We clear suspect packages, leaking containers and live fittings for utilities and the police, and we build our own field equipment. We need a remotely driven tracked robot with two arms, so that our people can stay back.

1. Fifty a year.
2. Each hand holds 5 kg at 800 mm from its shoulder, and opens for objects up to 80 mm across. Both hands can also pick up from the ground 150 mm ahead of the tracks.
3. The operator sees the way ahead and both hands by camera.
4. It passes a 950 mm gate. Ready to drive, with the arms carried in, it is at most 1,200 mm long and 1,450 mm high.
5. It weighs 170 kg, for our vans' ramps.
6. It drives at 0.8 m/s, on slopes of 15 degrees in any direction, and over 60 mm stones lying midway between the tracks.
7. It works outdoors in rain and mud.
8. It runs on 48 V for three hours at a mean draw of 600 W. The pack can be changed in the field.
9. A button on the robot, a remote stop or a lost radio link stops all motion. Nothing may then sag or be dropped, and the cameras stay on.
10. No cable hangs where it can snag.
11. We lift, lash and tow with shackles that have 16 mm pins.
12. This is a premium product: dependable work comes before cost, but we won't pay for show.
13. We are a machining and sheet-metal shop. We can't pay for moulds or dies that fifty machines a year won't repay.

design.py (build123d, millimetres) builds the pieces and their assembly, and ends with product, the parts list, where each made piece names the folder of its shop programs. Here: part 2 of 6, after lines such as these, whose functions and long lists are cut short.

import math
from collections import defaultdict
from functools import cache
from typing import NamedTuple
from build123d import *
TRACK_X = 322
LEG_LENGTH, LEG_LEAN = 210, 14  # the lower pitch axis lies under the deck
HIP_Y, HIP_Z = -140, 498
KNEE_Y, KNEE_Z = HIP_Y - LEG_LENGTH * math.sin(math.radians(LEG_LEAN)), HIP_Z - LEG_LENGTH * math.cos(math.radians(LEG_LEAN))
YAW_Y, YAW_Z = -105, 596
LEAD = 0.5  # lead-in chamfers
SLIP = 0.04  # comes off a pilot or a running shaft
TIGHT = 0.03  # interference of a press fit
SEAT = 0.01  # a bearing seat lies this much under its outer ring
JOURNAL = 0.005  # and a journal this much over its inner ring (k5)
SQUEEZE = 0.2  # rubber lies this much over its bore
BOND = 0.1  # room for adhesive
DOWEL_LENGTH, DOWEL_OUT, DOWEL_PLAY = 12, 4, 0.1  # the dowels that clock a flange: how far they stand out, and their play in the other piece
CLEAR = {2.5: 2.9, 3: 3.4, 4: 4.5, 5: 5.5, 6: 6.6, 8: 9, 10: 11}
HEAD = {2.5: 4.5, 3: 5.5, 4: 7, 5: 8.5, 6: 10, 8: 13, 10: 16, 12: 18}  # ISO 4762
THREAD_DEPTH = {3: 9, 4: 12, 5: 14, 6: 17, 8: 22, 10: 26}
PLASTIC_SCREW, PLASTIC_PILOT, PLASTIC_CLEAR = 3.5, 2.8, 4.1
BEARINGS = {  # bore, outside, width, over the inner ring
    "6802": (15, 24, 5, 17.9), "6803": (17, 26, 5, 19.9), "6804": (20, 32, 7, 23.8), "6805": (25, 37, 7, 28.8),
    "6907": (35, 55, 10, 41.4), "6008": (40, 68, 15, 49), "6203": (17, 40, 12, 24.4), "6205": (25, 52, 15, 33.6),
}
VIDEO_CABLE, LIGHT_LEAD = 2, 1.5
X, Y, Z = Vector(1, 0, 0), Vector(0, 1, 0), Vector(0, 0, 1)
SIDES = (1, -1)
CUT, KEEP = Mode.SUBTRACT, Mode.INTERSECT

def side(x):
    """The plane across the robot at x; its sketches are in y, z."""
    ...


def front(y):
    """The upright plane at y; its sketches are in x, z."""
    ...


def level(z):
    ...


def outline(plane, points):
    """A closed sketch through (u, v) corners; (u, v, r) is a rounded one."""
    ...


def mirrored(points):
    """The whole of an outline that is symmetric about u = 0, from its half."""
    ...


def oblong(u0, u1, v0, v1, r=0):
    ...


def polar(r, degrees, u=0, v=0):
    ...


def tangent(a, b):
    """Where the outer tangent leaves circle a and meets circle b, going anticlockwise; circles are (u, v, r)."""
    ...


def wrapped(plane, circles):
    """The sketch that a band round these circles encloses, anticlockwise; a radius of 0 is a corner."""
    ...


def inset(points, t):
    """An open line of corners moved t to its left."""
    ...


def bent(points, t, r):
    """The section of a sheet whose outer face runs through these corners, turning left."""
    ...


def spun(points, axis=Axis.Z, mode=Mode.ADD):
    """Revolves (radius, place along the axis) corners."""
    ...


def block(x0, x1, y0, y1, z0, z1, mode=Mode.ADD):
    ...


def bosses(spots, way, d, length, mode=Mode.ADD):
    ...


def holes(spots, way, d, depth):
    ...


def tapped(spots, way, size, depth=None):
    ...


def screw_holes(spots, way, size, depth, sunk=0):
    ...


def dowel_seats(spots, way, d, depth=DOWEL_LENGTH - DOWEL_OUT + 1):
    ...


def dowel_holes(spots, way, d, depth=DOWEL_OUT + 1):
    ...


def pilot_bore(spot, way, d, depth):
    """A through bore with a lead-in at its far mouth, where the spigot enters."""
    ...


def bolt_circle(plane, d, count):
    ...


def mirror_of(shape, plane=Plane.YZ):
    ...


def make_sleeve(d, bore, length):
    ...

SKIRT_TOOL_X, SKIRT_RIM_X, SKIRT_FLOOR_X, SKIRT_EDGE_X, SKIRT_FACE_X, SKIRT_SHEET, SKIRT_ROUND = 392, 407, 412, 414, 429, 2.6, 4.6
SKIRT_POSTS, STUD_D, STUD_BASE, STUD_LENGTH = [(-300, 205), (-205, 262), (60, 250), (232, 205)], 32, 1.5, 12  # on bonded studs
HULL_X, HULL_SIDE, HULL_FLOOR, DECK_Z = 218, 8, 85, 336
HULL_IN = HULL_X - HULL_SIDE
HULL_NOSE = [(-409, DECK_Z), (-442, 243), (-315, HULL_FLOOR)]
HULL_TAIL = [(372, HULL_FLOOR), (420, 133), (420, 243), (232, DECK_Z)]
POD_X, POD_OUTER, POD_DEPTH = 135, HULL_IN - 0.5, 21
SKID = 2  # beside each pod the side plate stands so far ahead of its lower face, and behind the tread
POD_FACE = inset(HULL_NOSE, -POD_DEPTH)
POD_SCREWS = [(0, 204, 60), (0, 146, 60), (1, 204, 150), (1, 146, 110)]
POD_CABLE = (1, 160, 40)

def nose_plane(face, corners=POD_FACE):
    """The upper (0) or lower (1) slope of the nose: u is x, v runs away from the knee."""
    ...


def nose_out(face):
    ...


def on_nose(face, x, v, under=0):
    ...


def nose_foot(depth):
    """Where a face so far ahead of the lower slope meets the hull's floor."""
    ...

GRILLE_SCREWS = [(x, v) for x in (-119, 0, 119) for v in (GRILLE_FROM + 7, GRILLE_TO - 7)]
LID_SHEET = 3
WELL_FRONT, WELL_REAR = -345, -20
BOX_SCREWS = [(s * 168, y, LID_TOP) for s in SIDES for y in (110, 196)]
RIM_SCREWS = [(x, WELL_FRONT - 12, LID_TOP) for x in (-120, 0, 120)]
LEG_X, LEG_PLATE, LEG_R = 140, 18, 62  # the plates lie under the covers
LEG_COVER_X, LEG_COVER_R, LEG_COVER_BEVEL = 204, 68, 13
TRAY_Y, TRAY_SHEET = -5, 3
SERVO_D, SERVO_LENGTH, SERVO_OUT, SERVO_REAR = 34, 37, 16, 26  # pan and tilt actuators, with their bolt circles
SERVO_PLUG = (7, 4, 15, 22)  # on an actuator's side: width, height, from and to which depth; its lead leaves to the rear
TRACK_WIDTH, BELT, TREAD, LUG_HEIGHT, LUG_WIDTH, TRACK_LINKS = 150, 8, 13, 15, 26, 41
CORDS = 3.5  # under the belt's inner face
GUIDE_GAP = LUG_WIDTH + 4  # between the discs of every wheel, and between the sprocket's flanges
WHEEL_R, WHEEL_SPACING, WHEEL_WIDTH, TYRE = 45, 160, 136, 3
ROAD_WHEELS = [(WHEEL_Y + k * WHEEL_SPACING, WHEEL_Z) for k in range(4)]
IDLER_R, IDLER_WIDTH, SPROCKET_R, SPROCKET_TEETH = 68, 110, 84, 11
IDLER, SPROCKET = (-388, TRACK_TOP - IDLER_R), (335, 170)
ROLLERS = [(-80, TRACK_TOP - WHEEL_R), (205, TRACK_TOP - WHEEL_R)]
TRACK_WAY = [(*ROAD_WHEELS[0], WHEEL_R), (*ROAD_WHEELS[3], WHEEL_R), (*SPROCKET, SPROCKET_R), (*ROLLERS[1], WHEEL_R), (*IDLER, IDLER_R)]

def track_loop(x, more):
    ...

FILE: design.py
def track_links(shift):
    """A plane at each pitch of the track, on its inner face: u runs along it, v outward, z across it."""
    runs = [tangent(a, b) for a, b in zip(TRACK_WAY, TRACK_WAY[1:] + TRACK_WAY[:1])]
    spans = []
    for (y, z, r), before, after in zip(TRACK_WAY, runs[-1:] + runs, runs):
        spans.append((math.radians((after[2] - before[2]) % 360) * (r + CORDS), (y, z), r, before[2], True))
        spans.append((math.dist(after[0], after[1]), (y, z), r, after[2], False))
    pitch, planes = sum(s[0] for s in spans) / TRACK_LINKS, []
    for k in range(TRACK_LINKS):
        s = (k * pitch + shift) % (pitch * TRACK_LINKS)
        for length, centre, r, turn, round_wheel in spans:
            if s <= length:
                break
            s -= length
        turn += math.degrees(s / (r + CORDS)) if round_wheel else 0
        at = polar(0 if round_wheel else s, turn + 90, *polar(r, turn, *centre))
        planes.append((Plane((0, *at), Vector(0, *polar(1, turn - 90)), X), r if round_wheel else 0))
    return planes


def make_track():
    half = TRACK_WIDTH / 2
    bar = [(-12, BELT - 4), (12, BELT - 4), (6, BELT + TREAD), (-6, BELT + TREAD)]
    lug = [(-5, -LUG_HEIGHT), (5, -LUG_HEIGHT), (10, 3), (-10, 3)]
    with BuildPart() as part:
        extrude(track_loop(-half, BELT), TRACK_WIDTH, X)
        extrude(track_loop(-half, 0), TRACK_WIDTH, X, mode=CUT)
        for x, width, shift, corners in ((-half, 55, 20, bar), (-20, 40, 10, bar), (20, 55, 20, bar), (-LUG_WIDTH / 2, LUG_WIDTH, 20, lug)):
            extrude([outline(plane.offset(x), corners).face() for plane, _ in track_links(shift)], width, X)
    return part.part


class Hub(NamedTuple):
    """A twin wheel on its stub axle."""
    width: float
    bearing: str
    seat: float  # the axle's diameter in its carrier
    collar: float

    @property
    def disc(self):
        return (self.width - GUIDE_GAP) / 2

    @property
    def shoulder(self):
        return TRACK_X - self.width / 2 + WHEEL_SINK - ARM_OUTER

    @property
    def end(self):
        return self.shoulder + self.width - 2 * WHEEL_SINK + END_PLAY


ROAD_HUB, IDLER_HUB = Hub(WHEEL_WIDTH, "6203", 20, 23), Hub(IDLER_WIDTH, "6205", 28, 32)
WHEEL_SINK, HUB_WALL, END_PLAY = 4, 3, 0.3
HUB_SEAT = 0.03  # a wheel's seats lie this much under their outer rings, which turn under the load and stay tight when the hub is warm
SPOKES, SPOKE_WIDTH, SPOKE_DEPTH, WINDOW_R = 6, 5, 47, 6.5  # the windows between them have round corners
ARM_INNER, ARM_OUTER = 223, 248  # the swing arms lie between hull and track
ARM_T = ARM_OUTER - ARM_INNER


def spoked_wheel(hub, rim, rim_t):
    """Two discs on a hub, with a bearing seat at each end; the track's lugs run between the discs."""
    _, outside, width, _ = BEARINGS[hub.bearing]
    half, seat, bore = hub.width / 2, (outside - HUB_SEAT) / 2, outside / 2 - 3
    floor = half - WHEEL_SINK - width
    end = [(bore + HUB_WALL, GUIDE_GAP / 2), (rim, GUIDE_GAP / 2), (rim, half - LEAD), (rim - LEAD, half), (seat + LEAD, half), (seat, half - LEAD), (seat, floor), (bore, floor)]
    with BuildPart() as part:
        spun(end + [(radius, -z) for radius, z in reversed(end)])
        with BuildSketch() as window:
            Circle(rim - rim_t)
            Circle(outside / 2 + HUB_WALL, mode=CUT)
            with PolarLocations(0, SPOKES // 2, angular_range=180):
                Rectangle(2 * rim, SPOKE_WIDTH, mode=CUT)
            fillet(window.vertices(), WINDOW_R)
        for s in SIDES:
            extrude(level(s * half) * window.sketch, min(SPOKE_DEPTH, hub.disc - 4), -Z * s, mode=CUT)
    return part.part


def make_road_wheel():
    return spoked_wheel(ROAD_HUB, WHEEL_R - TYRE, 3)


def make_tyre():
    return make_sleeve(2 * WHEEL_R, 2 * (WHEEL_R - TYRE), ROAD_HUB.disc - 1)


def make_idler():
    return spoked_wheel(IDLER_HUB, IDLER_R, 4.5)


def stub_axle(hub):
    """z = 0 is the collar's face on the carrier."""
    seat, shaft, collar = (hub.seat + TIGHT + 0.02) / 2, (BEARINGS[hub.bearing][0] - 0.01) / 2, hub.collar / 2
    with BuildPart() as part:
        spun([(0, -ARM_T), (seat - LEAD, -ARM_T), (seat, LEAD - ARM_T), (seat, 0), (collar, 0), (collar, hub.shoulder), (shaft, hub.shoulder), (shaft, hub.end - LEAD), (shaft - LEAD, hub.end), (0, hub.end)])
        tapped([(0, 0, hub.end)], -Z, 8)
    return part.part


def make_axle():
    return stub_axle(ROAD_HUB)


def make_idler_axle():
    return stub_axle(IDLER_HUB)


SWING_REACH, SWING_DROP, SWING_TRAVEL = 62, 51, 14
PIVOTS = [(y - SWING_REACH, z + SWING_DROP) for y, z in ROAD_WHEELS]
PIVOT_D, PIVOT_FLANGE, PIVOT_FLANGE_T, PIVOT_SPIGOT, PIVOT_SCREW, PIVOT_THREAD = 25, 50, 4, 20, 12, 24
# Each arm turns on two bushes, pressed into one bore with a stepped mandrel, with grease between them and an O-ring at each end. At the buffer they bear 5.6 MPa.
BUSH_D, BUSH_LENGTH, BUSH_SPAN, BOSS_D, RING_CORD, RING_ROOM = 28, 20, 42, 36, 3, 2.2
BUSH_FROM = HULL_X + PIVOT_FLANGE_T
BUSH_TO = BUSH_FROM + BUSH_SPAN + BUSH_LENGTH
# The end wheels give from 730 N each, so that the hull stays level when the arms reach out, and meet the buffer at 1370 N: one pair bears the whole robot. The middle ones give from 250 N.
SPRINGS = {"End spring": (5, 10, 108), "Spring": (4.5, 9, 99)}  # wire, coils, free length
SPRING_D, SPRING_FITTED, SPRING_SEAT, SPRING_SINK = 30, 90, -27, 3
RAIL_FRONT, RAIL_REAR, RAIL_WIDTH, RAIL_HEIGHT, RAIL_POCKET = -362, 273, 35, 20, 8
RAIL_Z = PIVOTS[0][1] + SPRING_SEAT - SPRING_SINK + SPRING_FITTED - RAIL_POCKET
RAIL_SCREWS, RAIL_DOWELS = [y + dy for y, _ in PIVOTS for dy in (-4, 92)], [y + 12 for y, _ in PIVOTS[::3]]
DROOP_AT, STOP_PAD, STOP_HEAD, STOP_LENGTH = -38, 5, 6, 45  # a padded bolt in the rail holds the arm's tail down, and so preloads the spring
BUMP_AT, BUMP_X, BUMP_R, BUFFER_D, BUFFER_HEIGHT, BUFFER_STUD = 27, 40, 8, 20, 15, 18  # the arm's corner meets a buffer under the rail
ARM_TOP = BUMP_R + (RAIL_Z - BUFFER_HEIGHT - PIVOTS[0][1] - BUMP_R - polar(BUMP_X - BUMP_R, SWING_TRAVEL)[1]) / math.cos(math.radians(SWING_TRAVEL))


@cache
def make_left_swing_arm():
    """The pivot is z; the wheel hangs at +x, -y."""
    half, tail, toe, sole = ARM_T / 2, DROOP_AT - 11, SWING_REACH + 19, -SWING_DROP - 16
    start, end = BUSH_FROM - ARM_INNER - half, BUSH_TO - ARM_INNER - half
    seat, inner, outer = BUSH_D / 2, start + RING_ROOM, end - RING_ROOM
    with BuildPart() as part:
        extrude(outline(level(-half), [(tail, ARM_TOP, 2), (tail, ARM_TOP - 10, 8), (-12, -17, 20), (SWING_REACH - 10, sole, 15), (toe, sole, 18), (toe, SPRING_SEAT, 1),
                                       (BUMP_X, SPRING_SEAT, 6.5), (BUMP_X, ARM_TOP, BUMP_R)]), ARM_T, Z)
        bosses([(0, 0, 0)], Z, BOSS_D, outer)
        spun([(0, start), (BOSS_D / 2, start), (BOSS_D / 2, inner), (seat + 0.3, inner), (seat, inner + 0.3), (seat, outer - 0.3), (seat + 0.3, outer), (0, outer)], mode=CUT)
        pilot_bore((SWING_REACH, -SWING_DROP, -half), Z, ROAD_HUB.seat, ARM_T)
        holes([(SWING_REACH, SPRING_SEAT, 0)], -Y, SPRING_D + 1, SPRING_SINK)
    return part.part


def make_right_swing_arm():
    return mirror_of(make_left_swing_arm(), Plane.XY)


def make_pivot_pin():
    """z = 0 lies on the hull, in which its spigot sits."""
    shaft, spigot, flange, start, end = (PIVOT_D - SLIP) / 2, (PIVOT_SPIGOT - SLIP) / 2, PIVOT_FLANGE_T, LEAD - HULL_SIDE, BUSH_TO - HULL_X + END_PLAY
    with BuildPart() as part:
        spun([(0, start), (spigot - LEAD, start), (spigot, start + LEAD), (spigot, 0), (PIVOT_FLANGE / 2, 0), (PIVOT_FLANGE / 2, flange), (shaft, flange), (shaft, end - LEAD), (shaft - LEAD, end), (0, end)])
        tapped([(0, 0, start)], Z, PIVOT_SCREW, PIVOT_THREAD)
        tapped([(0, 0, end)], -Z, PIVOT_SCREW, PIVOT_THREAD)
    return part.part


def make_spring(piece):
    return make_sleeve(SPRING_D, SPRING_D - 2 * SPRINGS[piece][0], SPRING_FITTED)


def make_spring_rail():
    """x runs to the rear; z = 0 is its underside, y = 0 its middle."""
    half = RAIL_WIDTH / 2
    with BuildPart() as part:
        block(RAIL_FRONT, RAIL_REAR, -half, half, 0, RAIL_HEIGHT)
        holes([(y, 0, 0) for y, _ in ROAD_WHEELS], Z, SPRING_D + 1, RAIL_POCKET)
        tapped([(y + DROOP_AT, 0, 0) for y, _ in PIVOTS], Z, 10, RAIL_HEIGHT)
        tapped([(y + BUMP_AT, 0, 0) for y, _ in PIVOTS], Z, 6, RAIL_HEIGHT)
        screw_holes([(x, -half, RAIL_HEIGHT / 2) for x in RAIL_SCREWS], Y, 8, RAIL_WIDTH)
        dowel_holes([(x, -half, RAIL_HEIGHT / 2) for x in RAIL_DOWELS], Y, 8, RAIL_WIDTH)
    return part.part


def make_roller_post():
    """z = 0 lies on the hull."""
    end, bore = ARM_OUTER - HULL_X, ROAD_HUB.seat / 2
    with BuildPart() as part:
        spun([(bore, 0), (27, 0), (27, 8), (15, 8), (15, end), (bore + LEAD, end), (bore, end - LEAD)])
        screw_holes(bolt_circle(Plane.XY, 40, 3), Z, 5, 8)
    return part.part


SLIDE_BOLTS, SLIDE_END, SLIDE_HALF, SLIDE_T = (29, 71), 86, 21, 20.5  # behind the idler's axle; its bolts come through slots in the hull, from the well
TAKE_UP, LET_OFF = 18, 6  # the idler's travel, forward and back: 30 and 10 mm of the track's 2050
JACK_T, JACK_HEIGHT, JACK_BOLT, JACK_LENGTH = 16, 22, 12, 50
JACK_AT = SLIDE_END + LET_OFF + JACK_T / 2


def make_idler_slide():
    """The axle is z; z = 0 lies on the hull, x runs to the rear."""
    t = ARM_OUTER - HULL_X
    with BuildPart() as part:
        extrude(outline(Plane.XY, [(-SLIDE_HALF, -SLIDE_HALF, 20), (SLIDE_END, -SLIDE_HALF, 3), (SLIDE_END, SLIDE_HALF, 3), (-SLIDE_HALF, SLIDE_HALF, 20)]), t, Z)
        pilot_bore((0, 0, 0), Z, IDLER_HUB.seat, t)
        block(SLIDE_HALF, SLIDE_END, -SLIDE_HALF, SLIDE_HALF, SLIDE_T, t, CUT)
        tapped([(x, 0, 0) for x in SLIDE_BOLTS], Z, 8, SLIDE_T)
    return part.part


JACK_SCREWS = [(0, s * 15) for s in SIDES]


def make_jack_block():
    with BuildPart() as part:
        extrude(outline(Plane.XY, oblong(-JACK_T / 2, JACK_T / 2, -23, 23, 2)), JACK_HEIGHT, Z)
        screw_holes([(*p, 0) for p in JACK_SCREWS], Z, 6, JACK_HEIGHT)
        tapped([(-JACK_T / 2, 0, JACK_BOLT)], X, 8, JACK_T)
    return part.part


DRIVE_BEARING, DRIVE_SHAFT, KEY_WIDTH, KEY_HEIGHT, KEY_DEPTH, HUB_KEYWAY = BEARINGS["6205"], 25, 8, 7, 4, 3.3  # DIN 6885
SPROCKET_X, SPROCKET_HUB_D, SPROCKET_HUB = TRACK_X - GUIDE_GAP / 2, 45, 56
GUIDE_T, GUIDE_D, GUIDE_BORE, GUIDE_CIRCLE, GUIDE_SCREWS = 4, 156, 108, 120, 5  # a flange on each side keeps the lugs in the teeth
GEARBOX_SPIGOT, SPIGOT_GAP = 4, 0.5  # the spigots of gearbox and housing stand apart in the hull's side, so that their screws clamp the rolled plate
DRIVE_SPIGOT, DRIVE_CIRCLE, DRIVE_IN, DRIVE_OUT, DRIVE_NOSE, GEARBOX_X = 60, 85, HULL_IN + GEARBOX_SPIGOT + SPIGOT_GAP, 296, 305, 122
KEYS = [(GEARBOX_X + 22, 40), (SPROCKET_X + 3, 50)]  # from x, length


def make_sprocket():
    with BuildPart() as part:
        with BuildSketch():
            Circle(SPROCKET_R)
            with PolarLocations(0, SPROCKET_TEETH):
                add(outline(Plane.XY, [(SPROCKET_R - LUG_HEIGHT - 2, -10, 7), (SPROCKET_R + 2, -17), (SPROCKET_R + 2, 17), (SPROCKET_R - LUG_HEIGHT - 2, 10, 7)]), mode=CUT)
            with PolarLocations(42, GUIDE_SCREWS):
                Circle(17, mode=CUT)
        extrude(amount=GUIDE_GAP)
        bosses([(0, 0, 0)], Z, SPROCKET_HUB_D, SPROCKET_HUB)
        pilot_bore((0, 0, SPROCKET_HUB), -Z, DRIVE_SHAFT, SPROCKET_HUB)
        block(0, DRIVE_SHAFT / 2 + HUB_KEYWAY, -KEY_WIDTH / 2, KEY_WIDTH / 2, 0, SPROCKET_HUB, CUT)
        tapped(bolt_circle(Plane.XY, GUIDE_CIRCLE, GUIDE_SCREWS), Z, 5, GUIDE_GAP)
    return part.part


def make_sprocket_flange():
    with BuildPart() as part:
        spun(oblong(GUIDE_BORE / 2, GUIDE_D / 2, 0, GUIDE_T))
        screw_holes(bolt_circle(Plane.XY, GUIDE_CIRCLE, GUIDE_SCREWS), Z, 5, GUIDE_T)
    return part.part


def make_sprocket_shaft():
    """z is the distance from the robot's middle."""
    r, journal, start, end = (DRIVE_SHAFT - SLIP / 2) / 2, (DRIVE_SHAFT + JOURNAL) / 2, GEARBOX_X + 12, SPROCKET_X + SPROCKET_HUB - 0.5
    inner, outer = DRIVE_IN + DRIVE_BEARING[2] + 0.2, DRIVE_OUT - DRIVE_BEARING[2]
    with BuildPart() as part:
        spun([(0, start), (r - LEAD, start), (r, start + LEAD), (r, DRIVE_IN - 1), (journal, DRIVE_IN), (journal, inner), (15, inner), (15, outer), (journal, outer), (journal, DRIVE_OUT),
              (r, DRIVE_OUT + 1), (r, end - LEAD), (r - LEAD, end), (0, end)])
        tapped([(0, 0, end)], -Z, 8)
        for x, length in KEYS:
            with BuildSketch(side(DRIVE_SHAFT / 2)):
                with Locations((0, x + length / 2)):
                    SlotOverall(length, KEY_WIDTH, rotation=90)
            extrude(amount=-KEY_DEPTH, mode=CUT)
    return part.part


def make_key(length):
    with BuildPart() as part:
        with BuildSketch(side(DRIVE_SHAFT / 2 - KEY_DEPTH)):
            with Locations((0, length / 2)):
                SlotOverall(length, KEY_WIDTH, rotation=90)
        extrude(amount=KEY_HEIGHT)
    return part.part


def make_seal_sleeve():
    return make_sleeve(32, DRIVE_SHAFT + 0.05, SPROCKET_X - DRIVE_OUT)


def make_drive_housing():
    """z is the distance from the robot's middle."""
    seat, spigot = DRIVE_BEARING[1] / 2, DRIVE_SPIGOT / 2 - 0.1
    with BuildPart() as part:
        spun([(seat + LEAD, DRIVE_IN), (spigot - LEAD, DRIVE_IN), (spigot, DRIVE_IN + LEAD), (spigot, HULL_X), (51, HULL_X), (51, HULL_X + 9), (30, HULL_X + 9), (30, DRIVE_NOSE),
              (24, DRIVE_NOSE), (23.5, DRIVE_NOSE - LEAD), (23.5, DRIVE_NOSE - 7), (22, DRIVE_NOSE - 7), (22, DRIVE_OUT), (seat, DRIVE_OUT), (seat, DRIVE_IN + LEAD)])
        screw_holes(bolt_circle(level(HULL_X), DRIVE_CIRCLE, 4), Z, 8, 9)
    return part.part


MOTOR_SIZE, MOTOR_X, MOTOR_ABOVE, MOTOR_END = 76, 162, 50, 232


def make_track_gearmotor(s):
    """Right-angle gearbox with its motor and brake, about the sprocket's axis at the robot's middle."""
    face = HULL_X - HULL_SIDE
    with BuildPart() as part:
        extrude(outline(side(s * GEARBOX_X), [(-60, -60, 20), (60, -60, 40), (60, 84, 30), (-60, 84, 5)]), face - GEARBOX_X, X * s)
        spun(oblong(23.5, DRIVE_SPIGOT / 2 - 0.1, face, face + GEARBOX_SPIGOT), Axis((0, 0, 0), X * s))
        extrude(outline(front(-60), oblong(s * MOTOR_X - 38, s * MOTOR_X + 38, MOTOR_ABOVE - 38, MOTOR_ABOVE + 38, 10)), 110, -Y)
        bosses([(s * MOTOR_X, -170, MOTOR_ABOVE)], -Y, MOTOR_SIZE - 4, MOTOR_END - 170)
        block(s * MOTOR_X - 6, s * MOTOR_X + 6, -177, -173, MOTOR_ABOVE, MOTOR_ABOVE + 75)  # the lever that frees the brake, for towing
        holes([(s * GEARBOX_X, 0, 0)], X * s, 40.2, 100)
        holes([(s * (MOTOR_X - 10.1), 0, 0)], X * s, 60.2, 20.2)
        tapped(bolt_circle(side(s * face), DRIVE_CIRCLE, 4), -X * s, 8)
    return part.part


def make_gearmotor_hub():
    with BuildPart() as part:
        spun(oblong(DRIVE_SHAFT / 2 + 0.01, 20, GEARBOX_X, HULL_X - HULL_SIDE))
        spun(oblong(20, 30, MOTOR_X - 10, MOTOR_X + 10))
        block(0, DRIVE_SHAFT / 2 + HUB_KEYWAY, -KEY_WIDTH / 2, KEY_WIDTH / 2, GEARBOX_X, HULL_X, CUT)
    return part.part


POST_D, POST_NECK_D, POST_FROM = 18, 14, 12  # the skirts come off from outside, by four set screws each
SOCKET_D, SOCKET_LENGTH, SOCKET_FLOOR, SOCKET_SCREW = 30, 42, 4, 22


def make_skirt_post():
    """z = 0 lies on the hull."""
    r, neck, end = POST_D / 2, POST_NECK_D / 2, SKIRT_FACE_X - SKIRT_SHEET - STUD_BASE - HULL_X
    with BuildPart() as part:
        spun([(0, POST_FROM), (r - LEAD, POST_FROM), (r, POST_FROM + LEAD), (r, SOCKET_SCREW - 4), (neck, SOCKET_SCREW - 4), (neck, SOCKET_SCREW + 4), (r, SOCKET_SCREW + 4), (r, end - LEAD), (r - LEAD, end), (0, end)])
        tapped([(0, 0, end)], -Z, 6)
    return part.part


def make_post_socket():
    """z = 0 lies on the hull; its set screw comes in along x."""
    r, bore = SOCKET_D / 2, (POST_D + 0.5) / 2
    with BuildPart() as part:
        spun([(CLEAR[8] / 2, 0), (r - LEAD, 0), (r, LEAD), (r, SOCKET_LENGTH - LEAD), (r - LEAD, SOCKET_LENGTH), (bore, SOCKET_LENGTH), (bore, SOCKET_FLOOR), (CLEAR[8] / 2, SOCKET_FLOOR)])
        tapped([(r, 0, SOCKET_SCREW)], -X, 6, r)
    return part.part


# ================================================================ hull
BELLY_SHEET, BELLY_BEND, LID_BEND = 4, 6, 4
BELLY_SECTION = [*HULL_NOSE, *HULL_TAIL[:3]]
FLOOR_Z = HULL_FLOOR + BELLY_SHEET
LID_SECTION = inset([(HULL_TAIL[2][0], HULL_TAIL[2][1]), HULL_TAIL[3], (WELL_REAR - 2, DECK_Z)], -LID_SHEET)
SLOPE = (Vector(0, *HULL_TAIL[2]) - Vector(0, *HULL_TAIL[3])).normalized()
SLOPE_OUT = X.cross(SLOPE)
EDGE_X, DECK_X = HULL_X - HULL_SIDE / 2, HULL_X + 2
DECK_SCREWS, LID_SCREWS, SLOPE_SCREWS = (-392, -300, -170, -40), (0, 105, 210), (35, 180)
TRAY_Z, TRAY_FRONT, TRAY_REAR, TRAY_SCREWS, TRAY_SCREW_Z = 262, -8, 148, (15, 125), 320
PEDESTAL_X, PEDESTAL_T, CRADLE_X, CRADLE_T, FLOOR_T, BASE_T, RIB_T = -63, 20, 60, 15, 12, 10, 8
BASE_Z, BASE_HALF, BASE_WINDOW = FLOOR_Z + FLOOR_T, 116, (-32, 46)
FOOT_SCREWS = [(x, KNEE_Y + dy) for x in (PEDESTAL_X + PEDESTAL_T / 2, CRADLE_X + CRADLE_T / 2) for dy in (-80, -30, 30, 80)]
BASE_SCREWS = [(x, KNEE_Y + s * (BASE_HALF - 11)) for s in SIDES for x in (-74, -32, 46, 88)]
BASE_DOWELS = [(7, KNEE_Y + s * (BASE_HALF - 11)) for s in SIDES]
FLOOR_FRONT, RIB_Y, RIB_HEIGHT, RIB_COPE = HULL_NOSE[2][0] + 7, KNEE_Y + BASE_HALF + 8, 60, 22  # the nose and the rib carry the waist's overturning moment
DRAINS = [(-150, KNEE_Y), (7, KNEE_Y), (150, KNEE_Y), (-150, -40), (150, -40)]  # of the well
BATTERY = (102, 156, 356, 165)  # half width, front, rear, height; it lifts out behind the tray
BATTERY_PLAY, BATTERY_STUDS, BATTERY_STUD = 1, [(s * 111, 212) for s in SIDES], 190
TAIL_PORTS = {"Main switch": (-106, 190), "Charging socket": (106, 190)}
SLING_D, SLING_HOLES, SLING_LUG = 18, [(-290, 313), (434, 212)], 18  # for shackles, to lift, lash and tow it
STOP_BUTTON_AT = 105  # down the lid's slope
GLANDS = [(-6, 280, 20), (160, 165, 12), (-160, 165, 12)]  # x, z, thread
RADIO_SCREWS, RADIO_CABLE = [(s * 50, 150) for s in SIDES], (85, 215)


def on_slope(x, down, out=0):
    return Vector(x, *HULL_TAIL[3]) + SLOPE * down + SLOPE_OUT * out


def post_plane(y, z, x=0):
    return Plane((x, y, z), Z, X)


def make_hull_side():
    """Both sides are alike; x = 0 is the middle of the plate."""
    x, t = -HULL_SIDE / 2, HULL_SIDE
    at = lambda spots: [(x, y, z) for y, z in spots]
    with BuildPart() as part:
        skid = [(POD_FACE[0][0] + 3, DECK_Z, 4), (*inset(POD_FACE, -SKID)[1], 4), (*nose_foot(POD_DEPTH + SKID), BELLY_BEND)]
        extrude(outline(side(x), [*skid, *[(*p, BELLY_BEND + BELLY_SHEET) for p in HULL_TAIL[:2]], *HULL_TAIL[2:]]), t, X)
        (y, z), tail = SLING_HOLES[1], HULL_TAIL[2][0]
        extrude(wrapped(side(x), [(y, z, SLING_LUG), (tail, z + 24, 0), (tail, z - 24, 0)]), t, X)
        holes(at(SLING_HOLES), X, SLING_D, t)
        holes(at([SPROCKET]), X, DRIVE_SPIGOT, t)
        screw_holes(bolt_circle(post_plane(*SPROCKET, x), DRIVE_CIRCLE, 4), X, 8, t)
        holes(at(PIVOTS), X, PIVOT_SPIGOT, t)
        tapped(at(SKIRT_POSTS), X, 8, t)
        tapped(at([(y, TRAY_SCREW_Z) for y in TRAY_SCREWS]), X, 4, t)
        tapped(at([(y, RAIL_Z + RAIL_HEIGHT / 2) for y in RAIL_SCREWS]), X, 8, t)
        dowel_seats(at([(y, RAIL_Z + RAIL_HEIGHT / 2) for y in RAIL_DOWELS]), X, 8, t)
        tapped([p for roller in ROLLERS for p in bolt_circle(post_plane(*roller, x), 40, 3)], X, 5, t)
        with BuildSketch(side(x)):
            with Locations(*[(IDLER[0] + y + (LET_OFF - TAKE_UP) / 2, IDLER[1]) for y in SLIDE_BOLTS]):
                SlotCenterToCenter(TAKE_UP + LET_OFF, CLEAR[8])
        extrude(amount=t, mode=CUT)
        tapped(at([(IDLER[0] + JACK_AT, IDLER[1] + z) for _, z in JACK_SCREWS]), X, 6, t)
        tapped([(0, y, DECK_Z) for y in DECK_SCREWS + LID_SCREWS], -Z, 4)
        tapped([on_slope(0, down) for down in SLOPE_SCREWS], -SLOPE_OUT, 4)
    return part.part


def make_belly():
    with BuildPart() as part:
        extrude(outline(side(-HULL_IN), bent([HULL_NOSE[0], *BELLY_SECTION[1:]], BELLY_SHEET, BELLY_BEND)), 2 * HULL_IN, X)
        holes([(*p, HULL_FLOOR) for p in DRAINS], Z, 12, BELLY_SHEET)
        holes([(x, HULL_TAIL[2][0], z) for x, z in TAIL_PORTS.values()], -Y, 22.5, BELLY_SHEET)
        for s in SIDES:
            for face, x, v in POD_SCREWS:
                holes([on_nose(face, s * x, v, POD_DEPTH)], -nose_out(face), PLASTIC_CLEAR, BELLY_SHEET)
            holes([on_nose(POD_CABLE[0], s * POD_CABLE[1], POD_CABLE[2], POD_DEPTH)], -nose_out(1), GROMMET_HOLE, BELLY_SHEET)
        screw_holes([nose_plane(1, HULL_NOSE).from_local_coords(p) for p in GRILLE_SCREWS], -nose_out(1), 4, BELLY_SHEET)
    return part.part


def make_bulkhead():
    with BuildPart() as part:
        block(-HULL_IN, HULL_IN, WELL_REAR, WELL_REAR + 3, FLOOR_Z, DECK_Z)
        for x, z, thread in GLANDS:
            holes([(x, WELL_REAR, z)], Y, thread + 0.3, 3)
    return part.part


def make_floor_plate():
    plane, (y, _) = level(FLOOR_Z), PIVOTS[0]
    with BuildPart() as part:
        extrude(outline(plane, oblong(-HULL_IN, HULL_IN, FLOOR_FRONT, RIB_Y)), FLOOR_T, Z)
        for x0, x1 in ((-HULL_X - 15, -74), BASE_WINDOW, (88, HULL_X + 15)):
            extrude(outline(plane, oblong(x0, x1, KNEE_Y - 70, KNEE_Y + 70, 15)), FLOOR_T, Z, mode=CUT)
        for s in SIDES:  # room for the front pivots' washers
            extrude(outline(plane, oblong(s * HULL_IN - 12, s * HULL_IN + 12, y - 22, y + 14, 4)), FLOOR_T, Z, mode=CUT)
        holes([(*p, FLOOR_Z) for p in FOOT_SCREWS], Z, HEAD[8] + 3, FLOOR_T)
        tapped([(*p, FLOOR_Z) for p in BASE_SCREWS], Z, 8, FLOOR_T)
        dowel_seats([(*p, FLOOR_Z) for p in BASE_DOWELS], Z, 8, FLOOR_T)
    return part.part


def make_battery_frame():
    half, start, end, _ = BATTERY
    with BuildPart() as part:
        extrude(outline(level(FLOOR_Z), oblong(-half - 18, half + 18, start - 9, end + 9, 6)), RIB_T, Z)
        extrude(outline(level(FLOOR_Z), oblong(-half - BATTERY_PLAY, half + BATTERY_PLAY, start - BATTERY_PLAY, end + BATTERY_PLAY, 6)), RIB_T, Z, mode=CUT)
        tapped([(*p, FLOOR_Z) for p in BATTERY_STUDS], Z, 6, RIB_T)
    return part.part


def make_battery_bar():
    """Two wing nuts press it on the pack."""
    (x, y), _ = BATTERY_STUDS
    with BuildPart() as part:
        extrude(outline(Plane.XY, oblong(-x - 10, x + 10, y - 10, y + 10, 6)), RIB_T, Z)
        screw_holes([(*p, 0) for p in BATTERY_STUDS], Z, 6, RIB_T)
    return part.part


def make_floor_rib():
    """Water drains past its cut corners."""
    with BuildPart() as part:
        extrude(outline(front(RIB_Y), mirrored([(HULL_IN - RIB_COPE, FLOOR_Z), (HULL_IN, FLOOR_Z + RIB_COPE), (HULL_IN, FLOOR_Z + RIB_HEIGHT)])), RIB_T, Y)
    return part.part

def make_front_deck():
    with BuildPart() as part:
        extrude(outline(level(DECK_Z), mirrored([(DECK_X, HULL_NOSE[0][0]), (DECK_X, WELL_REAR - 3), (LEG_COVER_X + 4, WELL_REAR - 3), (LEG_COVER_X + 4, WELL_FRONT, 6)])), LID_SHEET, Z)
        screw_holes([(s * EDGE_X, y, DECK_Z) for s in SIDES for y in DECK_SCREWS], Z, 4, LID_SHEET)
        holes(RIM_SCREWS, -Z, PLASTIC_CLEAR, LID_SHEET)
    return part.part


def make_deck_lid():
    with BuildPart() as part:
        extrude(outline(side(-DECK_X), bent(LID_SECTION, LID_SHEET, LID_BEND)), 2 * DECK_X, X)
        screw_holes([(s * EDGE_X, y, DECK_Z) for s in SIDES for y in LID_SCREWS], Z, 4, LID_SHEET)
        screw_holes([on_slope(s * EDGE_X, down) for s in SIDES for down in SLOPE_SCREWS], SLOPE_OUT, 4, LID_SHEET)
        holes([on_slope(0, STOP_BUTTON_AT)], SLOPE_OUT, 22.5, LID_SHEET)
        holes(BOX_SCREWS, -Z, PLASTIC_CLEAR, LID_SHEET)
        screw_holes([(*p, DECK_Z) for p in RADIO_SCREWS], Z, 4, LID_SHEET)
        holes([(*RADIO_CABLE, DECK_Z)], Z, 12.3, LID_SHEET)
    return part.part


SEAL_SIZE, SEAL_FOOT, SEAL_SQUEEZE = 7, 2, 2


def make_lid_seal():
    """It sticks under the lid and presses outward on the four walls, so that the lid still lies on metal."""
    def rim(depth, out):
        line = [Vector(0, *HULL_TAIL[2]) + SLOPE * 20, Vector(0, *HULL_TAIL[3]), Vector(0, WELL_REAR - 20, DECK_Z)]
        plan = lambda less: outline(level(200), oblong(less - HULL_IN, HULL_IN - less, WELL_REAR + 3 + less, HULL_TAIL[2][0] - BELLY_SHEET - less))
        with BuildPart() as layer:
            extrude(outline(side(-HULL_X), bent(inset([(p.Y, p.Z) for p in line], depth[0]), depth[1] - depth[0], 1)), 2 * HULL_X, X)
            extrude(plan(-out), 200, Z, mode=KEEP)
            extrude(plan(SEAL_SIZE - SEAL_SQUEEZE), 200, Z, mode=CUT)
        return layer.part

    with BuildPart() as part:
        add(rim((0, SEAL_SIZE), 0))
        add(rim((SEAL_FOOT, SEAL_SIZE), SEAL_SQUEEZE))
    return part.part


TRAY_TOP = TRAY_Z + TRAY_SHEET
TRAY_SECTION = [(-HULL_IN, TRAY_SCREW_Z + 8), (-HULL_IN, TRAY_Z), (HULL_IN, TRAY_Z), (HULL_IN, TRAY_SCREW_Z + 8)]
UNITS = {  # on the tray: centres, size
    "Track controller": ([(-140, 92)], (120, 100, 36)),
    "Computer": ([(147, 95)], (110, 95, 45)),
    "Converter": ([(-122, 17)], (70, 45, 22)),
    "Contactor": ([(-52, 120), (-52, 64)], (40, 45, 42)),
    "Main fuse": ([(-7, 114)], (24, 60, 24)),
    "Bus fuse": ([(-7, 50)], (24, 50, 22)),
    "Charge fuse": ([(45, 133)], (50, 24, 22)),
    "Logic fuse": ([(-52, 20)], (50, 24, 22)),
}
POWER_BOARD, POWER_BOARD_AT, POWER_BOARD_HOLES, BOARD_T, STANDOFF = (76, 120), (51, 56), (66, 110), 1.6, 10
LAMP_WAYS, GROMMET_HOLE = [(s * 172, 30) for s in SIDES], 12
RADIO_LEAD, RADIO_CLIP = 5, Plane((86, 134, TRAY_TOP), -X, Z)  # the lid's service loop ends at this clip


def unit_feet(size):
    return [(0, s * (size[1] / 2 - 9), 0) for s in SIDES] if size[0] < 50 else [(s * (size[0] / 2 - 9), 0, 0) for s in SIDES]


def corners(size, u=0, v=0):
    return [(u + su * size[0] / 2, v + sv * size[1] / 2) for su in SIDES for sv in SIDES]


def make_tray():
    with BuildPart() as part:
        extrude(outline(front(TRAY_FRONT), bent(TRAY_SECTION, TRAY_SHEET, LID_BEND)), TRAY_REAR - TRAY_FRONT, Y)
        for s in SIDES:
            screw_holes([(s * HULL_IN, y, TRAY_SCREW_Z) for y in TRAY_SCREWS], -X * s, 4, TRAY_SHEET)
        screw_holes([Vector(*centre, TRAY_Z) + p for centres, size in UNITS.values() for centre in centres for p in unit_feet(size)], Z, 4, TRAY_SHEET)
        tapped([(*p, TRAY_Z) for p in corners(POWER_BOARD_HOLES, *POWER_BOARD_AT)], Z, 3, TRAY_SHEET)
        holes([(*p, TRAY_Z) for p in LAMP_WAYS], Z, GROMMET_HOLE, TRAY_SHEET)
        tapped([RADIO_CLIP.origin], -Z, 4, TRAY_SHEET)
    return part.part


def make_board(size, pattern):
    with BuildPart() as part:
        extrude(outline(Plane.XY, oblong(-size[0] / 2, size[0] / 2, -size[1] / 2, size[1] / 2)), BOARD_T, Z)
        holes([(*p, 0) for p in corners(pattern)], Z, 3.2, BOARD_T)
    return part.part


def make_power_board():
    return make_board(POWER_BOARD, POWER_BOARD_HOLES)


# ================================================================ joint modules
class Module(NamedTuple):
    """One size of hollow joint. Depths count back from the output face."""
    d: float
    length: float
    reducer: float  # length of the flat strain wave unit
    ratio: int
    case: tuple  # bolt circle, screw, count
    output: tuple  # bolt circle, screw, count
    flange: float
    pilot: float
    tube: tuple  # outside, wall
    bearing: str
    motor: tuple  # stator outside, bore, stack; rotor seat
    room: float
    brake: tuple  # length, bolt circle, screw
    boss: tuple  # the end cap's pilot and its length, and the bearing on its stub
    plug: tuple  # width and height of the flat bus plugs
    port: float  # the side port; it passes a plug
    hatch: tuple  # degrees from the side port, width, from and to which depth
    lead: float  # the stator's three wires
    dowel: float
    clock: float = 180  # the case's dowel stands so far from the side port

    @property
    def stack(self):
        start = self.reducer + BEARINGS[self.bearing][2] + 2
        return start, start + self.motor[2]

    @property
    def web(self):
        return self.stack[1] + 4, self.stack[1] + 6 + BEARINGS[self.bearing][2]

    @property
    def board(self):
        return self.web[1] + self.brake[0] + 6

    @property
    def socket(self):
        return self.board + BOARD_T + max(self.plug[1], 5) / 2 + 0.2

    @property
    def rear_rim(self):
        return self.length - CAP_T - THREAD_DEPTH[self.case[1]] - 3

    @property
    def skin(self):
        """The housing's radius at its hatch."""
        return self.d / 2 if self.hatch[3] > self.rear_rim else self.room / 2 + HOUSING_WALL

    @property
    def hatch_plane(self):
        """x points at the hatch."""
        return Plane.XY.rotated((0, 0, self.hatch[0]))

    @property
    def way(self):
        """The radius of the way through tube and drive."""
        return self.tube[0] / 2 - self.tube[1]

    @property
    def split(self):
        return round(0.55 * self.reducer)

    @property
    def gear(self):
        return self.case[0] / 2 - 2 * self.case[1]

    @property
    def seat(self):
        return BEARINGS[self.bearing][0]


MODULES = {
    17: Module(62, 88, 26, 100, (55, 3, 6), (28, 4, 6), 38, 18, (10, 1), "6802", (46, 29, 14, 20), 48, (10, 39, 3), (20, 11.5, "6803"), (5.5, 4), 7, (120, 20, 68, 82), 2.5, 3),
    25: Module(85, 106, 37, 100, (76, 4, 6), (44, 6, 6), 58, 24, (14, 1), "6804", (64, 40, 18, 26), 67, (11, 54, 3), (23, 9.5, "6804"), (9.5, 5), 7, (120, 28, 86, 100), 2.5, 3),
    32: Module(112, 119, 43, 100, (102, 5, 6), (58, 6, 8), 78, 34, (20, 1.5), "6805", (85, 55, 20, 31), 91, (14, 74, 4), (25, 6, None), (9.5, 5), 11, (120, 34, 97, 113), 3.5, 4),
    50: Module(157, 183, 62, 160, (145, 6, 8), (88, 10, 6), 112, 50, (28, 1.5), "6907", (115, 76, 28, 45), 132, (16, 100, 4), (40, 8, None), (14, 8), 17, (320, 40, 135, 157), 4.5, 4),
}
BACK = Axis((0, 0, 0), -Z)
CAP_T, PILOT_HEIGHT, TUBE_START, TUBE_BUSH, TUBE_SEAL, HOUSING_WALL = 3, 3, 2, 6, 6, 2.5
PLUG_BACK, PLUG_LENGTH, PLUG_GAP = 3, 8, 2  # both sockets stand side by side, right behind the hatch
HATCH_R, HATCH_COLLAR, HATCH_PLUG = 6, 2, 4
GUIDE_BUSH = (2 * MODULES[32].way, 17)  # bore and length; it passes the trunk's plug, and the cores turn freely in it
LIGHT_LEAD_AT = polar(5, 300)
CASE_SCREW = {17: 25, 25: 35, 32: 40, 50: 55}


def case_circle(m, depth=0, plane=Plane.XY):
    return bolt_circle(plane.offset(-depth), m.case[0], m.case[2])


def output_circle(m, height=0, plane=Plane.XY):
    return bolt_circle(plane.offset(height), m.output[0], m.output[2])


def case_dowel(m, depth=0, plane=Plane.XY):
    return [plane.from_local_coords((*polar(m.case[0] / 2, m.clock), -depth))]


def output_dowel(m, plane=Plane.XY):
    return [plane.from_local_coords((m.output[0] / 2, 0))]


def brake_circle(m, depth, plane=Plane.XY):
    return bolt_circle(plane.offset(-depth), m.brake[1], 3)


def cap_end(m):
    """The depth of the rear end of the end cap's bore."""
    return m.length + m.boss[1] + (BEARINGS[m.boss[2]][2] if m.boss[2] else 0)


def plug_face(m, s):
    """Where the cores enter the plug on side s of the hatch."""
    return m.hatch_plane.from_local_coords((m.room / 2 - PLUG_BACK - PLUG_LENGTH, s * (m.plug[0] + PLUG_GAP) / 2, -m.socket))


def case_seat(size):
    m = MODULES[size]
    return m.reducer + 2 * m.case[1] - CASE_SCREW[size]


def hatch_outline(m, more=0):
    _, width, start, end = m.hatch
    return outline(side(0), oblong(-width / 2 - more, width / 2 + more, -end - more, more - start, HATCH_R + more))


def make_housing(size):
    """x points at the hatch, through which the leads are plugged in."""
    m = MODULES[size]
    r, room, stator, end, ported = m.d / 2, m.room / 2, m.motor[0] / 2, m.length - CAP_T, Plane.XY.rotated((0, 0, -m.hatch[0]))
    _, outside, width, _ = BEARINGS[m.bearing]
    seat, lip, rim, (web, back) = (outside + SLIP / 2) / 2, outside / 2 - 1.5, THREAD_DEPTH[m.case[1]] + 3, m.web
    waist, rear = room + HOUSING_WALL, m.hatch[2] - HATCH_COLLAR - 1 if m.skin == r else m.rear_rim
    with BuildPart() as part:
        spun([(r - LEAD, m.reducer), (r, m.reducer + LEAD), (r, m.reducer + rim), (waist, m.reducer + rim), (waist, rear), (r, rear), (r, end - LEAD), (r - LEAD, end),
              (room + LEAD, end), (room, end - LEAD), (room, back), (lip, back), (lip, web + width + 0.3), (seat, web + width + 0.3), (seat, web + LEAD), (seat + LEAD, web),
              (stator - 1, web), (stator - 1, m.stack[1]), (stator, m.stack[1]), (stator, m.reducer + 3), (stator + 1, m.reducer + 3), (stator + 1, m.reducer + LEAD), (stator + 1 + LEAD, m.reducer)], BACK)
        tapped(case_circle(m, m.reducer, ported), -Z, m.case[1])
        tapped(case_circle(m, end, ported), Z, m.case[1])
        dowel_seats(case_dowel(m, end, ported), Z, m.dowel, DOWEL_LENGTH - DOWEL_OUT - CAP_T + 1)
        tapped(brake_circle(m, back, ported), Z, m.brake[2], back - web)
        holes([ported.from_local_coords((m.brake[1] / 2, 0, -back))], Z, m.lead + 1, back - web)
        holes([ported.from_local_coords((r, 0, -m.socket))], -ported.x_dir, m.port, r - room + 2)
        extrude(hatch_outline(m), r, X, mode=CUT)
    return part.part


def make_hatch_plug(size):
    """A rubber blanking plug, bent to the housing."""
    m = MODULES[size]
    with BuildPart() as part:
        for more, radii in ((SQUEEZE / 2, (max(m.skin - HATCH_PLUG, m.room / 2), m.skin)), (HATCH_COLLAR, (m.skin, m.skin + 1))):
            with BuildPart(mode=Mode.PRIVATE) as layer:
                extrude(hatch_outline(m, more), m.d, X)
                spun(oblong(*radii, 0, m.length), BACK, KEEP)
            add(layer.part)
    return part.part


def make_rotor_shaft(size):
    m = MODULES[size]
    bore, seat, hub, rotor = m.tube[0] / 2 + 0.5, (m.seat + JOURNAL) / 2, m.seat / 2 - 0.5, m.motor[3] / 2
    collar = m.seat / 2 + 1.2
    width = BEARINGS[m.bearing][2]
    start, nose, end = m.split + 2.5, m.reducer - 1 + width, m.board - 3
    with BuildPart() as part:
        spun([(bore, start), (hub - 0.3, start), (hub, start + 0.3), (hub, nose - width - 0.5), (seat, nose - width), (seat, nose), (collar, nose), (collar, nose + 1.5), (rotor - LEAD, nose + 1.5), (rotor, nose + 2),
              (rotor, m.stack[1]), (rotor + 1, m.stack[1]), (rotor + 1, m.stack[1] + 2), (collar, m.stack[1] + 2), (collar, m.web[0]), (seat, m.web[0]), (seat, m.web[0] + width), (hub, m.web[0] + width + 0.5),
              (hub, end - 0.3), (hub - 0.3, end), (bore + 0.5, end), (bore + 0.5, end - TUBE_BUSH), (bore, end - TUBE_BUSH)], BACK)
    return part.part


def make_end_cap(size):
    m = MODULES[size]
    r, spigot, end = m.d / 2, (m.room - SLIP) / 2, m.length - CAP_T
    pilot, top, bore = (m.boss[0] - SLIP) / 2, m.length + m.boss[1], m.tube[0] / 2
    if m.boss[2]:
        stub, width = (BEARINGS[m.boss[2]][0] + JOURNAL) / 2, BEARINGS[m.boss[2]][2]
        boss = [(pilot, top - 0.3), (pilot - 0.3, top), (stub, top), (stub, top + width - LEAD), (stub - LEAD, top + width), (bore, top + width)]
    else:
        boss = [(pilot, top - LEAD), (pilot - LEAD, top), (bore, top)]
    with BuildPart() as part:
        spun([(bore, end), (spigot - 2.5, end), (spigot - 2.5, end - 2), (spigot - LEAD, end - 2), (spigot, end - 2 + LEAD), (spigot, end), (r, end), (r, m.length), (pilot, m.length), *boss], BACK)
        screw_holes(case_circle(m, end), -Z, m.case[1], CAP_T)
        dowel_holes(case_dowel(m, end), -Z, m.dowel, CAP_T)
    return part.part


def make_grommet(bore, length, wall=1):
    """z = 0 lies under its collar."""
    r = bore / 2
    with BuildPart() as part:
        spun([(r - wall, -length), (r + SQUEEZE / 2, -length), (r + SQUEEZE / 2, 0), (r + 2, 0), (r + 2, 1), (r - wall, 1)])
    return part.part


def make_cable_bush(size, cable=0, light=False):
    """It is slit, closes round the cable behind its plug, and is pushed into the end cap from outside; without a cable it is a plug."""
    with BuildPart() as part:
        add(make_sleeve(MODULES[size].tube[0] + SQUEEZE, cable, TUBE_SEAL))
        if light:
            holes([(*LIGHT_LEAD_AT, 0)], Z, LIGHT_LEAD, TUBE_SEAL)
    return part.part


def make_guide_bush():
    return make_sleeve(MODULES[32].tube[0] + TIGHT, *GUIDE_BUSH)


def make_port_grommet(size, cable=0):
    return make_sleeve(MODULES[size].port + SQUEEZE, cable, TUBE_SEAL)


def make_tube_grommet(size, cable=0):
    return make_sleeve(2 * MODULES[size].way + SQUEEZE, cable, TUBE_SEAL)


def make_cable_tube(size):
    """Bonded in the whole depth of the output flange, and borne at its rear by a bush in the rotor shaft."""
    m = MODULES[size]
    return make_sleeve(m.tube[0] - SLIP, 2 * m.way, m.board - 1 - TUBE_START)


def make_tube_bush(size):
    d = MODULES[size].tube[0]
    return make_sleeve(d + 2 + 2 * TIGHT, d + 1.5 * SLIP, TUBE_BUSH)


def make_bearing_outer(size):
    """Outer ring of the reducer's crossed roller bearing."""
    m = MODULES[size]
    with BuildPart() as part:
        spun([(m.flange / 2 + 3.5, 1), (m.d / 2 - LEAD, 1), (m.d / 2, 1 + LEAD), (m.d / 2, m.split), (m.flange / 2 + 0.05, m.split), (m.flange / 2 + 0.05, 5), (m.flange / 2 + 3.5, 5)], BACK)
        holes(case_circle(m), -Z, CLEAR[m.case[1]], m.split)
        holes(case_circle(m), -Z, HEAD[m.case[1]] + 0.4, min(case_seat(size), m.split))
    return part.part


def make_output_flange(size):
    """Inner ring of the crossed roller bearing."""
    m = MODULES[size]
    pilot, bore = (m.pilot - SLIP) / 2, m.tube[0] / 2
    with BuildPart() as part:
        spun([(bore + 1, -PILOT_HEIGHT), (pilot - LEAD, -PILOT_HEIGHT), (pilot, LEAD - PILOT_HEIGHT), (pilot, 0), (m.flange / 2, 0), (m.flange / 2, m.split),
              (bore + SLIP / 2, m.split), (bore + SLIP / 2, TUBE_START), (m.way, TUBE_START), (m.way, TUBE_START - 1)], BACK)
        tapped(output_circle(m), -Z, m.output[1])
        dowel_seats(output_dowel(m), -Z, m.dowel)
    return part.part


def make_circular_spline(size):
    m = MODULES[size]
    _, outside, width, _ = BEARINGS[m.bearing]
    seat, spigot, rear = (outside - SEAT) / 2, m.motor[0] / 2 + 1 - SLIP / 2, m.reducer
    with BuildPart() as part:
        spun([(m.gear + 0.2, m.split), (m.d / 2, m.split), (m.d / 2, rear), (spigot, rear), (spigot, rear + 2), (seat + 2, rear + 2), (seat + 2, rear - 1 + width), (seat, rear - 1 + width),
              (seat, rear - 1), (seat - 1.5, rear - 1), (seat - 1.5, rear - 2.5), (m.gear + 0.2, rear - 2.5)], BACK)
        holes(case_circle(m), -Z, CLEAR[m.case[1]], rear)
    return part.part


def make_flexspline(size):
    m = MODULES[size]
    with BuildPart() as part:
        spun([(m.tube[0] / 2 + 1, m.split), (m.flange / 2 - 1, m.split), (m.flange / 2 - 1, m.split + 0.6), (m.gear, m.split + 0.6), (m.gear, m.reducer - 3.5),
              (m.gear - 0.8, m.reducer - 3.5), (m.gear - 0.8, m.split + 1.5), (m.tube[0] / 2 + 1, m.split + 1.5)], BACK)
    return part.part


def ring(inside, outside, start, end):
    with BuildPart() as part:
        spun(oblong(inside / 2, outside / 2, start, end), BACK)
    return part.part


def make_wave_generator(size):
    """It is pressed on by its bare hub, until that meets the front bearing's inner ring."""
    m = MODULES[size]
    bore, hub, r, start, end = (m.seat - 1 - TIGHT) / 2, m.seat / 2 + 1.2, m.gear - 0.9, m.split + 2.5, m.reducer - 1
    with BuildPart() as part:
        spun([(bore, start), (r, start), (r, end - 3), (hub, end - 3), (hub, end), (bore + 0.6, end), (bore, end - 0.6)], BACK)
    return part.part


def make_lip_seal(size):
    m = MODULES[size]
    return ring(m.flange, m.flange + 7, 1, 5)


def make_stator(size):
    m = MODULES[size]
    r, bore, (start, end) = (m.motor[0] - BOND) / 2, m.motor[1] / 2, m.stack
    with BuildPart() as part:
        spun([(bore, start), (bore + 1, start), (bore + 1, start - 2), (r - 1.5, start - 2), (r - 1.5, start), (r, start), (r, end), (r - 1.5, end), (r - 1.5, end + 2), (bore + 1, end + 2), (bore + 1, end), (bore, end)], BACK)
    return part.part


def make_rotor(size):
    m = MODULES[size]
    return ring(m.motor[3] + BOND, m.motor[1] - 1, *m.stack)


def make_brake(size):
    m = MODULES[size]
    start, end, r, disc = m.web[1], m.web[1] + m.brake[0], m.brake[1] / 2 + m.brake[2], m.brake[1] / 2 - m.brake[2]
    with BuildPart() as part:
        spun([(m.seat / 2 + 3, start), (r, start), (r, end), (m.seat / 2 + 3, end), (m.seat / 2 + 3, end - 1.8), (disc + 0.5, end - 1.8), (disc + 0.5, end - 4.2), (m.seat / 2 + 3, end - 4.2)], BACK)
        screw_holes(brake_circle(m, start), -Z, m.brake[2], m.brake[0])
        holes([(m.brake[1] / 2, 0, -start)], -Z, m.lead + 1, m.brake[0])
    return part.part


def make_brake_disc(size):
    m = MODULES[size]
    bore, hub, end, disc = (m.seat - 1 + SLIP) / 2, m.seat / 2 + 2.5, m.web[1] + m.brake[0], m.brake[1] / 2 - m.brake[2]
    start, nose = m.web[0] + BEARINGS[m.bearing][2], m.seat / 2 + 1.2  # its hub lies between the rear bearing and the encoder ring
    with BuildPart() as part:
        spun([(bore, start + 0.6), (bore + 0.6, start), (nose, start), (nose, end - 8), (hub, end - 8), (hub, end - 4), (disc, end - 4), (disc, end - 2), (hub, end - 2), (hub, end + 0.5), (bore, end + 0.5)], BACK)
    return part.part


def make_motor_encoder(size):
    m = MODULES[size]
    return ring(m.seat - 1 + BOND, m.seat + 14, m.board - 5.5, m.board - 3)


def make_output_encoder(size):
    m = MODULES[size]
    return ring(m.tube[0] + BOND, m.seat + 4, m.board - 2.5, m.board - 1)


def make_servo_drive(size):
    """A ring-shaped drive on three posts, with two sockets and their plugs on its rear: the bus comes in by one and goes on by the other."""
    m = MODULES[size]
    rear, (width, height), outer = m.board + BOARD_T, m.plug, m.room / 2 - PLUG_BACK
    with BuildPart() as part:
        spun(oblong(m.way, m.room / 2 - 1, m.board, rear), BACK)
        bosses(brake_circle(m, m.board), Z, m.brake[2] + 3, 6)
        block(-m.seat / 2 - 7, -m.seat / 2 - 3, -3, 3, -m.board, 2.5 - m.board)  # read head
        for s in SIDES:
            extrude(outline(m.hatch_plane.offset(-rear), oblong(outer - PLUG_LENGTH, outer, s * PLUG_GAP / 2, s * (PLUG_GAP / 2 + width))), m.socket + height / 2 - rear, -Z)
        extrude(outline(level(-rear).rotated((0, 0, 240)), oblong(m.way + 3, m.room * 0.42, -m.room / 6, m.room / 6)), height, -Z)  # power stage and bus capacitors
        holes(brake_circle(m, rear), Z, CLEAR[m.brake[2]], 8)
    return part.part


class Actuator(NamedTuple):
    """A bought hollow-shaft servo actuator."""
    d: float
    length: float
    flange: float
    output: tuple
    case: tuple
    pilot: float
    bore: tuple  # through the output and through the case
    dowel: float = 0
    clock: float = 120
    plug: tuple = ()


SLIP_RING_D, SLIP_RING_LENGTH, SLIP_RING_STUB = 12.5, 20, (4, 6)  # capsule slip rings in the gripper roll and the head pan
ACTUATOR_OUTPUT = 14
ROLL_ACTUATOR = Actuator(62, 55, 38, (28, 4, 6), (55, 3, 6), 18, (9, SLIP_RING_D + BOND), 3)
HEAD_ACTUATOR = Actuator(SERVO_D, SERVO_LENGTH, 23, (SERVO_OUT, 3, 4), (SERVO_REAR, 3, 4), 0, (6, 7), plug=SERVO_PLUG)


def make_actuator_case(a):
    bore, room, floor = a.bore[1] / 2, a.flange / 2 + 0.05, ACTUATOR_OUTPUT + 0.05
    with BuildPart() as part:
        spun([(room, 1), (a.d / 2 - 1, 1), (a.d / 2, 2), (a.d / 2, a.length), (bore, a.length), (bore, floor), (room, floor)], BACK)
        tapped(case_circle(a, a.length), Z, a.case[1])
        if a.dowel:
            holes(case_dowel(a, a.length), Z, a.dowel + SLIP / 2, DOWEL_LENGTH - DOWEL_OUT)
        if a.plug:
            width, height, start, end = a.plug
            block(-width / 2, width / 2, 1 - a.d / 2, -a.d / 2 - height, -start, -end)
    return part.part


def make_actuator_output(a):
    with BuildPart() as part:
        spun(oblong(a.bore[0] / 2, a.flange / 2, 0, ACTUATOR_OUTPUT), BACK)
        tapped(output_circle(a), -Z, a.output[1])
        if a.pilot:
            spun(oblong(a.bore[0] / 2, (a.pilot - SLIP) / 2, -PILOT_HEIGHT, 0), BACK)
            holes(output_dowel(a), -Z, a.dowel + SLIP / 2, DOWEL_LENGTH - DOWEL_OUT)
    return part.part


def make_slip_ring():
    """z = 0 is the face from which its rotor stands out."""
    with BuildPart() as part:
        bosses([(0, 0, 0)], -Z, SLIP_RING_D, SLIP_RING_LENGTH)
        holes([(0, 0, 0)], -Z, SLIP_RING_STUB[0] + 0.05, SLIP_RING_LENGTH - 2)
    return part.part


def make_slip_ring_rotor():
    d, out = SLIP_RING_STUB
    return make_sleeve(d, 0, out + SLIP_RING_LENGTH - 2.05)


def make_coupling(a, length):
    """The output turns the slip ring's rotor by this rubber sleeve."""
    return make_sleeve(a.bore[0] + SQUEEZE, SLIP_RING_STUB[0] - SQUEEZE, length)


# ================================================================ waist and torso frame
PITCH_DRIVE, SHOULDER_DRIVE, ELBOW_DRIVE, WRIST_DRIVE = (MODULES[size] for size in (50, 32, 25, 17))
TIE_AT, TIE_D = (42, LEG_LENGTH / 2), 26
TRUNK_X = 188  # it runs under the left leg cover, from tube to tube
TRUNNION_BEARING, TRUNNION_CIRCLE = BEARINGS["6008"], 66
HIP_PLATE_T, HIP_PLATE_Z = 16, YAW_Z - HIP_Z
HIP_PLATE_SCREWS, HIP_PLATE_DOWELS = (-32, -13, 26, 44, 62), (14, 74)
KNEE_CABLE = Vector(0, *polar(1, -5))
HOOD_R, HOOD_WALL, HOOD_SCREWS = 95, 2.5, [(PEDESTAL_X, *polar(56, angle)) for angle in (20, 110, 200)]
HIP_CABLE = Vector(0, YAW_Y - HIP_Y, 72).normalized()


def output_seat(m, plane, t, sunk=0):
    """Takes a joint's output flange on the plane, in a plate t thick above it."""
    screw_holes(output_circle(m, t, plane), -plane.z_dir, m.output[1], t, sunk)
    pilot_bore(plane.offset(t).origin, -plane.z_dir, m.pilot, t)
    dowel_holes(output_dowel(m, plane), plane.z_dir, m.dowel, t)


def case_seat_holes(m, plane, t, sunk=0):
    """Takes a joint's end cap, in a plate t thick behind it; plane is the joint's output face."""
    screw_holes(case_circle(m, m.length + t, plane), plane.z_dir, m.case[1], t, sunk)
    pilot_bore(plane.offset(-m.length - t).origin, plane.z_dir, m.boss[0], t)
    case_dowel_hole(m, plane, t)


def case_dowel_hole(m, plane, t):
    dowel_holes(case_dowel(m, m.length, plane), -plane.z_dir, m.dowel, t)


def pitch_plate(shape, cable):
    """A plate behind a pitch module, about its axis; the trunnion is on its other face."""
    with BuildPart() as part:
        extrude(shape, PEDESTAL_T, X)
        case_seat_holes(PITCH_DRIVE, Plane((LEG_X, 0, 0), cable, X), PEDESTAL_T, 7)
        tapped(bolt_circle(side(PEDESTAL_X), TRUNNION_CIRCLE, 4), X, 6, PEDESTAL_T)
    return part.part


def make_pedestal():
    foot = BASE_Z + BASE_T - KNEE_Z
    with BuildPart() as part:
        add(pitch_plate(wrapped(side(PEDESTAL_X), [(0, 0, 82), (-94, foot, 0), (94, foot, 0)]), KNEE_CABLE))
        extrude(outline(side(PEDESTAL_X), oblong(-64, 64, foot + 34, -92, 16)), PEDESTAL_T, X, mode=CUT)
        tapped([(x, y - KNEE_Y, foot) for x, y in FOOT_SCREWS[:4]], Z, 8)
        tapped(HOOD_SCREWS, X, 4, PEDESTAL_T)
    return part.part


def make_cradle():
    foot = BASE_Z + BASE_T - KNEE_Z
    with BuildPart() as part:
        extrude(wrapped(side(CRADLE_X), [(0, 0, 88), (-94, foot, 0), (94, foot, 0)]), CRADLE_T, X)
        pilot_bore((CRADLE_X + CRADLE_T, 0, 0), -X, PITCH_DRIVE.d + 0.2, CRADLE_T)
        extrude(outline(side(CRADLE_X), oblong(-68, 68, foot + 32, -92, 16)), CRADLE_T, X, mode=CUT)
        tapped([(x, y - KNEE_Y, foot) for x, y in FOOT_SCREWS[4:]], Z, 8)
    return part.part


def make_waist_base():
    """Pedestal and cradle are screwed to it on the bench; it goes into the well over two dowels, of which one has a slot."""
    plane, (x, y) = level(BASE_Z), BASE_DOWELS[0]
    with BuildPart() as part:
        extrude(outline(plane, oblong(BASE_SCREWS[0][0] - 11, BASE_SCREWS[-1][0] + 11, KNEE_Y - BASE_HALF, KNEE_Y + BASE_HALF, 10)), BASE_T, Z)
        extrude(outline(plane, oblong(*BASE_WINDOW, KNEE_Y - 90, KNEE_Y + 90, 15)), BASE_T, Z, mode=CUT)
        screw_holes([(*p, BASE_Z) for p in FOOT_SCREWS + BASE_SCREWS], Z, 8, BASE_T)
        dowel_holes([(*BASE_DOWELS[1], BASE_Z)], Z, 8, BASE_T)
        with BuildSketch(plane):
            with Locations((x, y)):
                SlotCenterToCenter(3, 8 + DOWEL_PLAY, rotation=90)
        extrude(amount=BASE_T, mode=CUT)
    return part.part


def make_drive_hood():
    """It covers the lower pitch drive, inside the sweep of the leg tie; the trunk comes in under its rear edge."""
    start, inner = PEDESTAL_X - HOOD_WALL, HOOD_R - HOOD_WALL
    with BuildPart() as part:
        extrude(wrapped(side(start), [(0, 0, HOOD_R), (-HOOD_R, -HOOD_R, 0), (HOOD_R, -HOOD_R, 0)]), LEG_X - 3 - start, X)
        extrude(wrapped(side(PEDESTAL_X), [(0, 0, inner), (-inner, -HOOD_R, 0), (inner, -HOOD_R, 0)]), LEG_X - PEDESTAL_X, X, mode=CUT)
        block(start, LEG_X, 70, HOOD_R, -HOOD_R, 15, CUT)
        block(start, LEG_X, -HOOD_R, HOOD_R, -HOOD_R, -60, CUT)
        holes([(start, 0, 0)], X, 83, HOOD_WALL)
        screw_holes(HOOD_SCREWS, -X, 4, HOOD_WALL)
    return part.part


def make_hip_cheek():
    top = HIP_PLATE_Z - HIP_PLATE_T
    with BuildPart() as part:
        add(pitch_plate(wrapped(side(PEDESTAL_X), [(0, 0, 79.5), (80, top, 0), (-46, top, 0)]), HIP_CABLE))
        tapped([(PEDESTAL_X + PEDESTAL_T / 2, y, top) for y in HIP_PLATE_SCREWS], -Z, 8)
        dowel_seats([(PEDESTAL_X + PEDESTAL_T / 2, y, top) for y in HIP_PLATE_DOWELS], -Z, 4)
    return part.part


YAW_PLANE = Plane((0, YAW_Y, YAW_Z), -X, -Z)
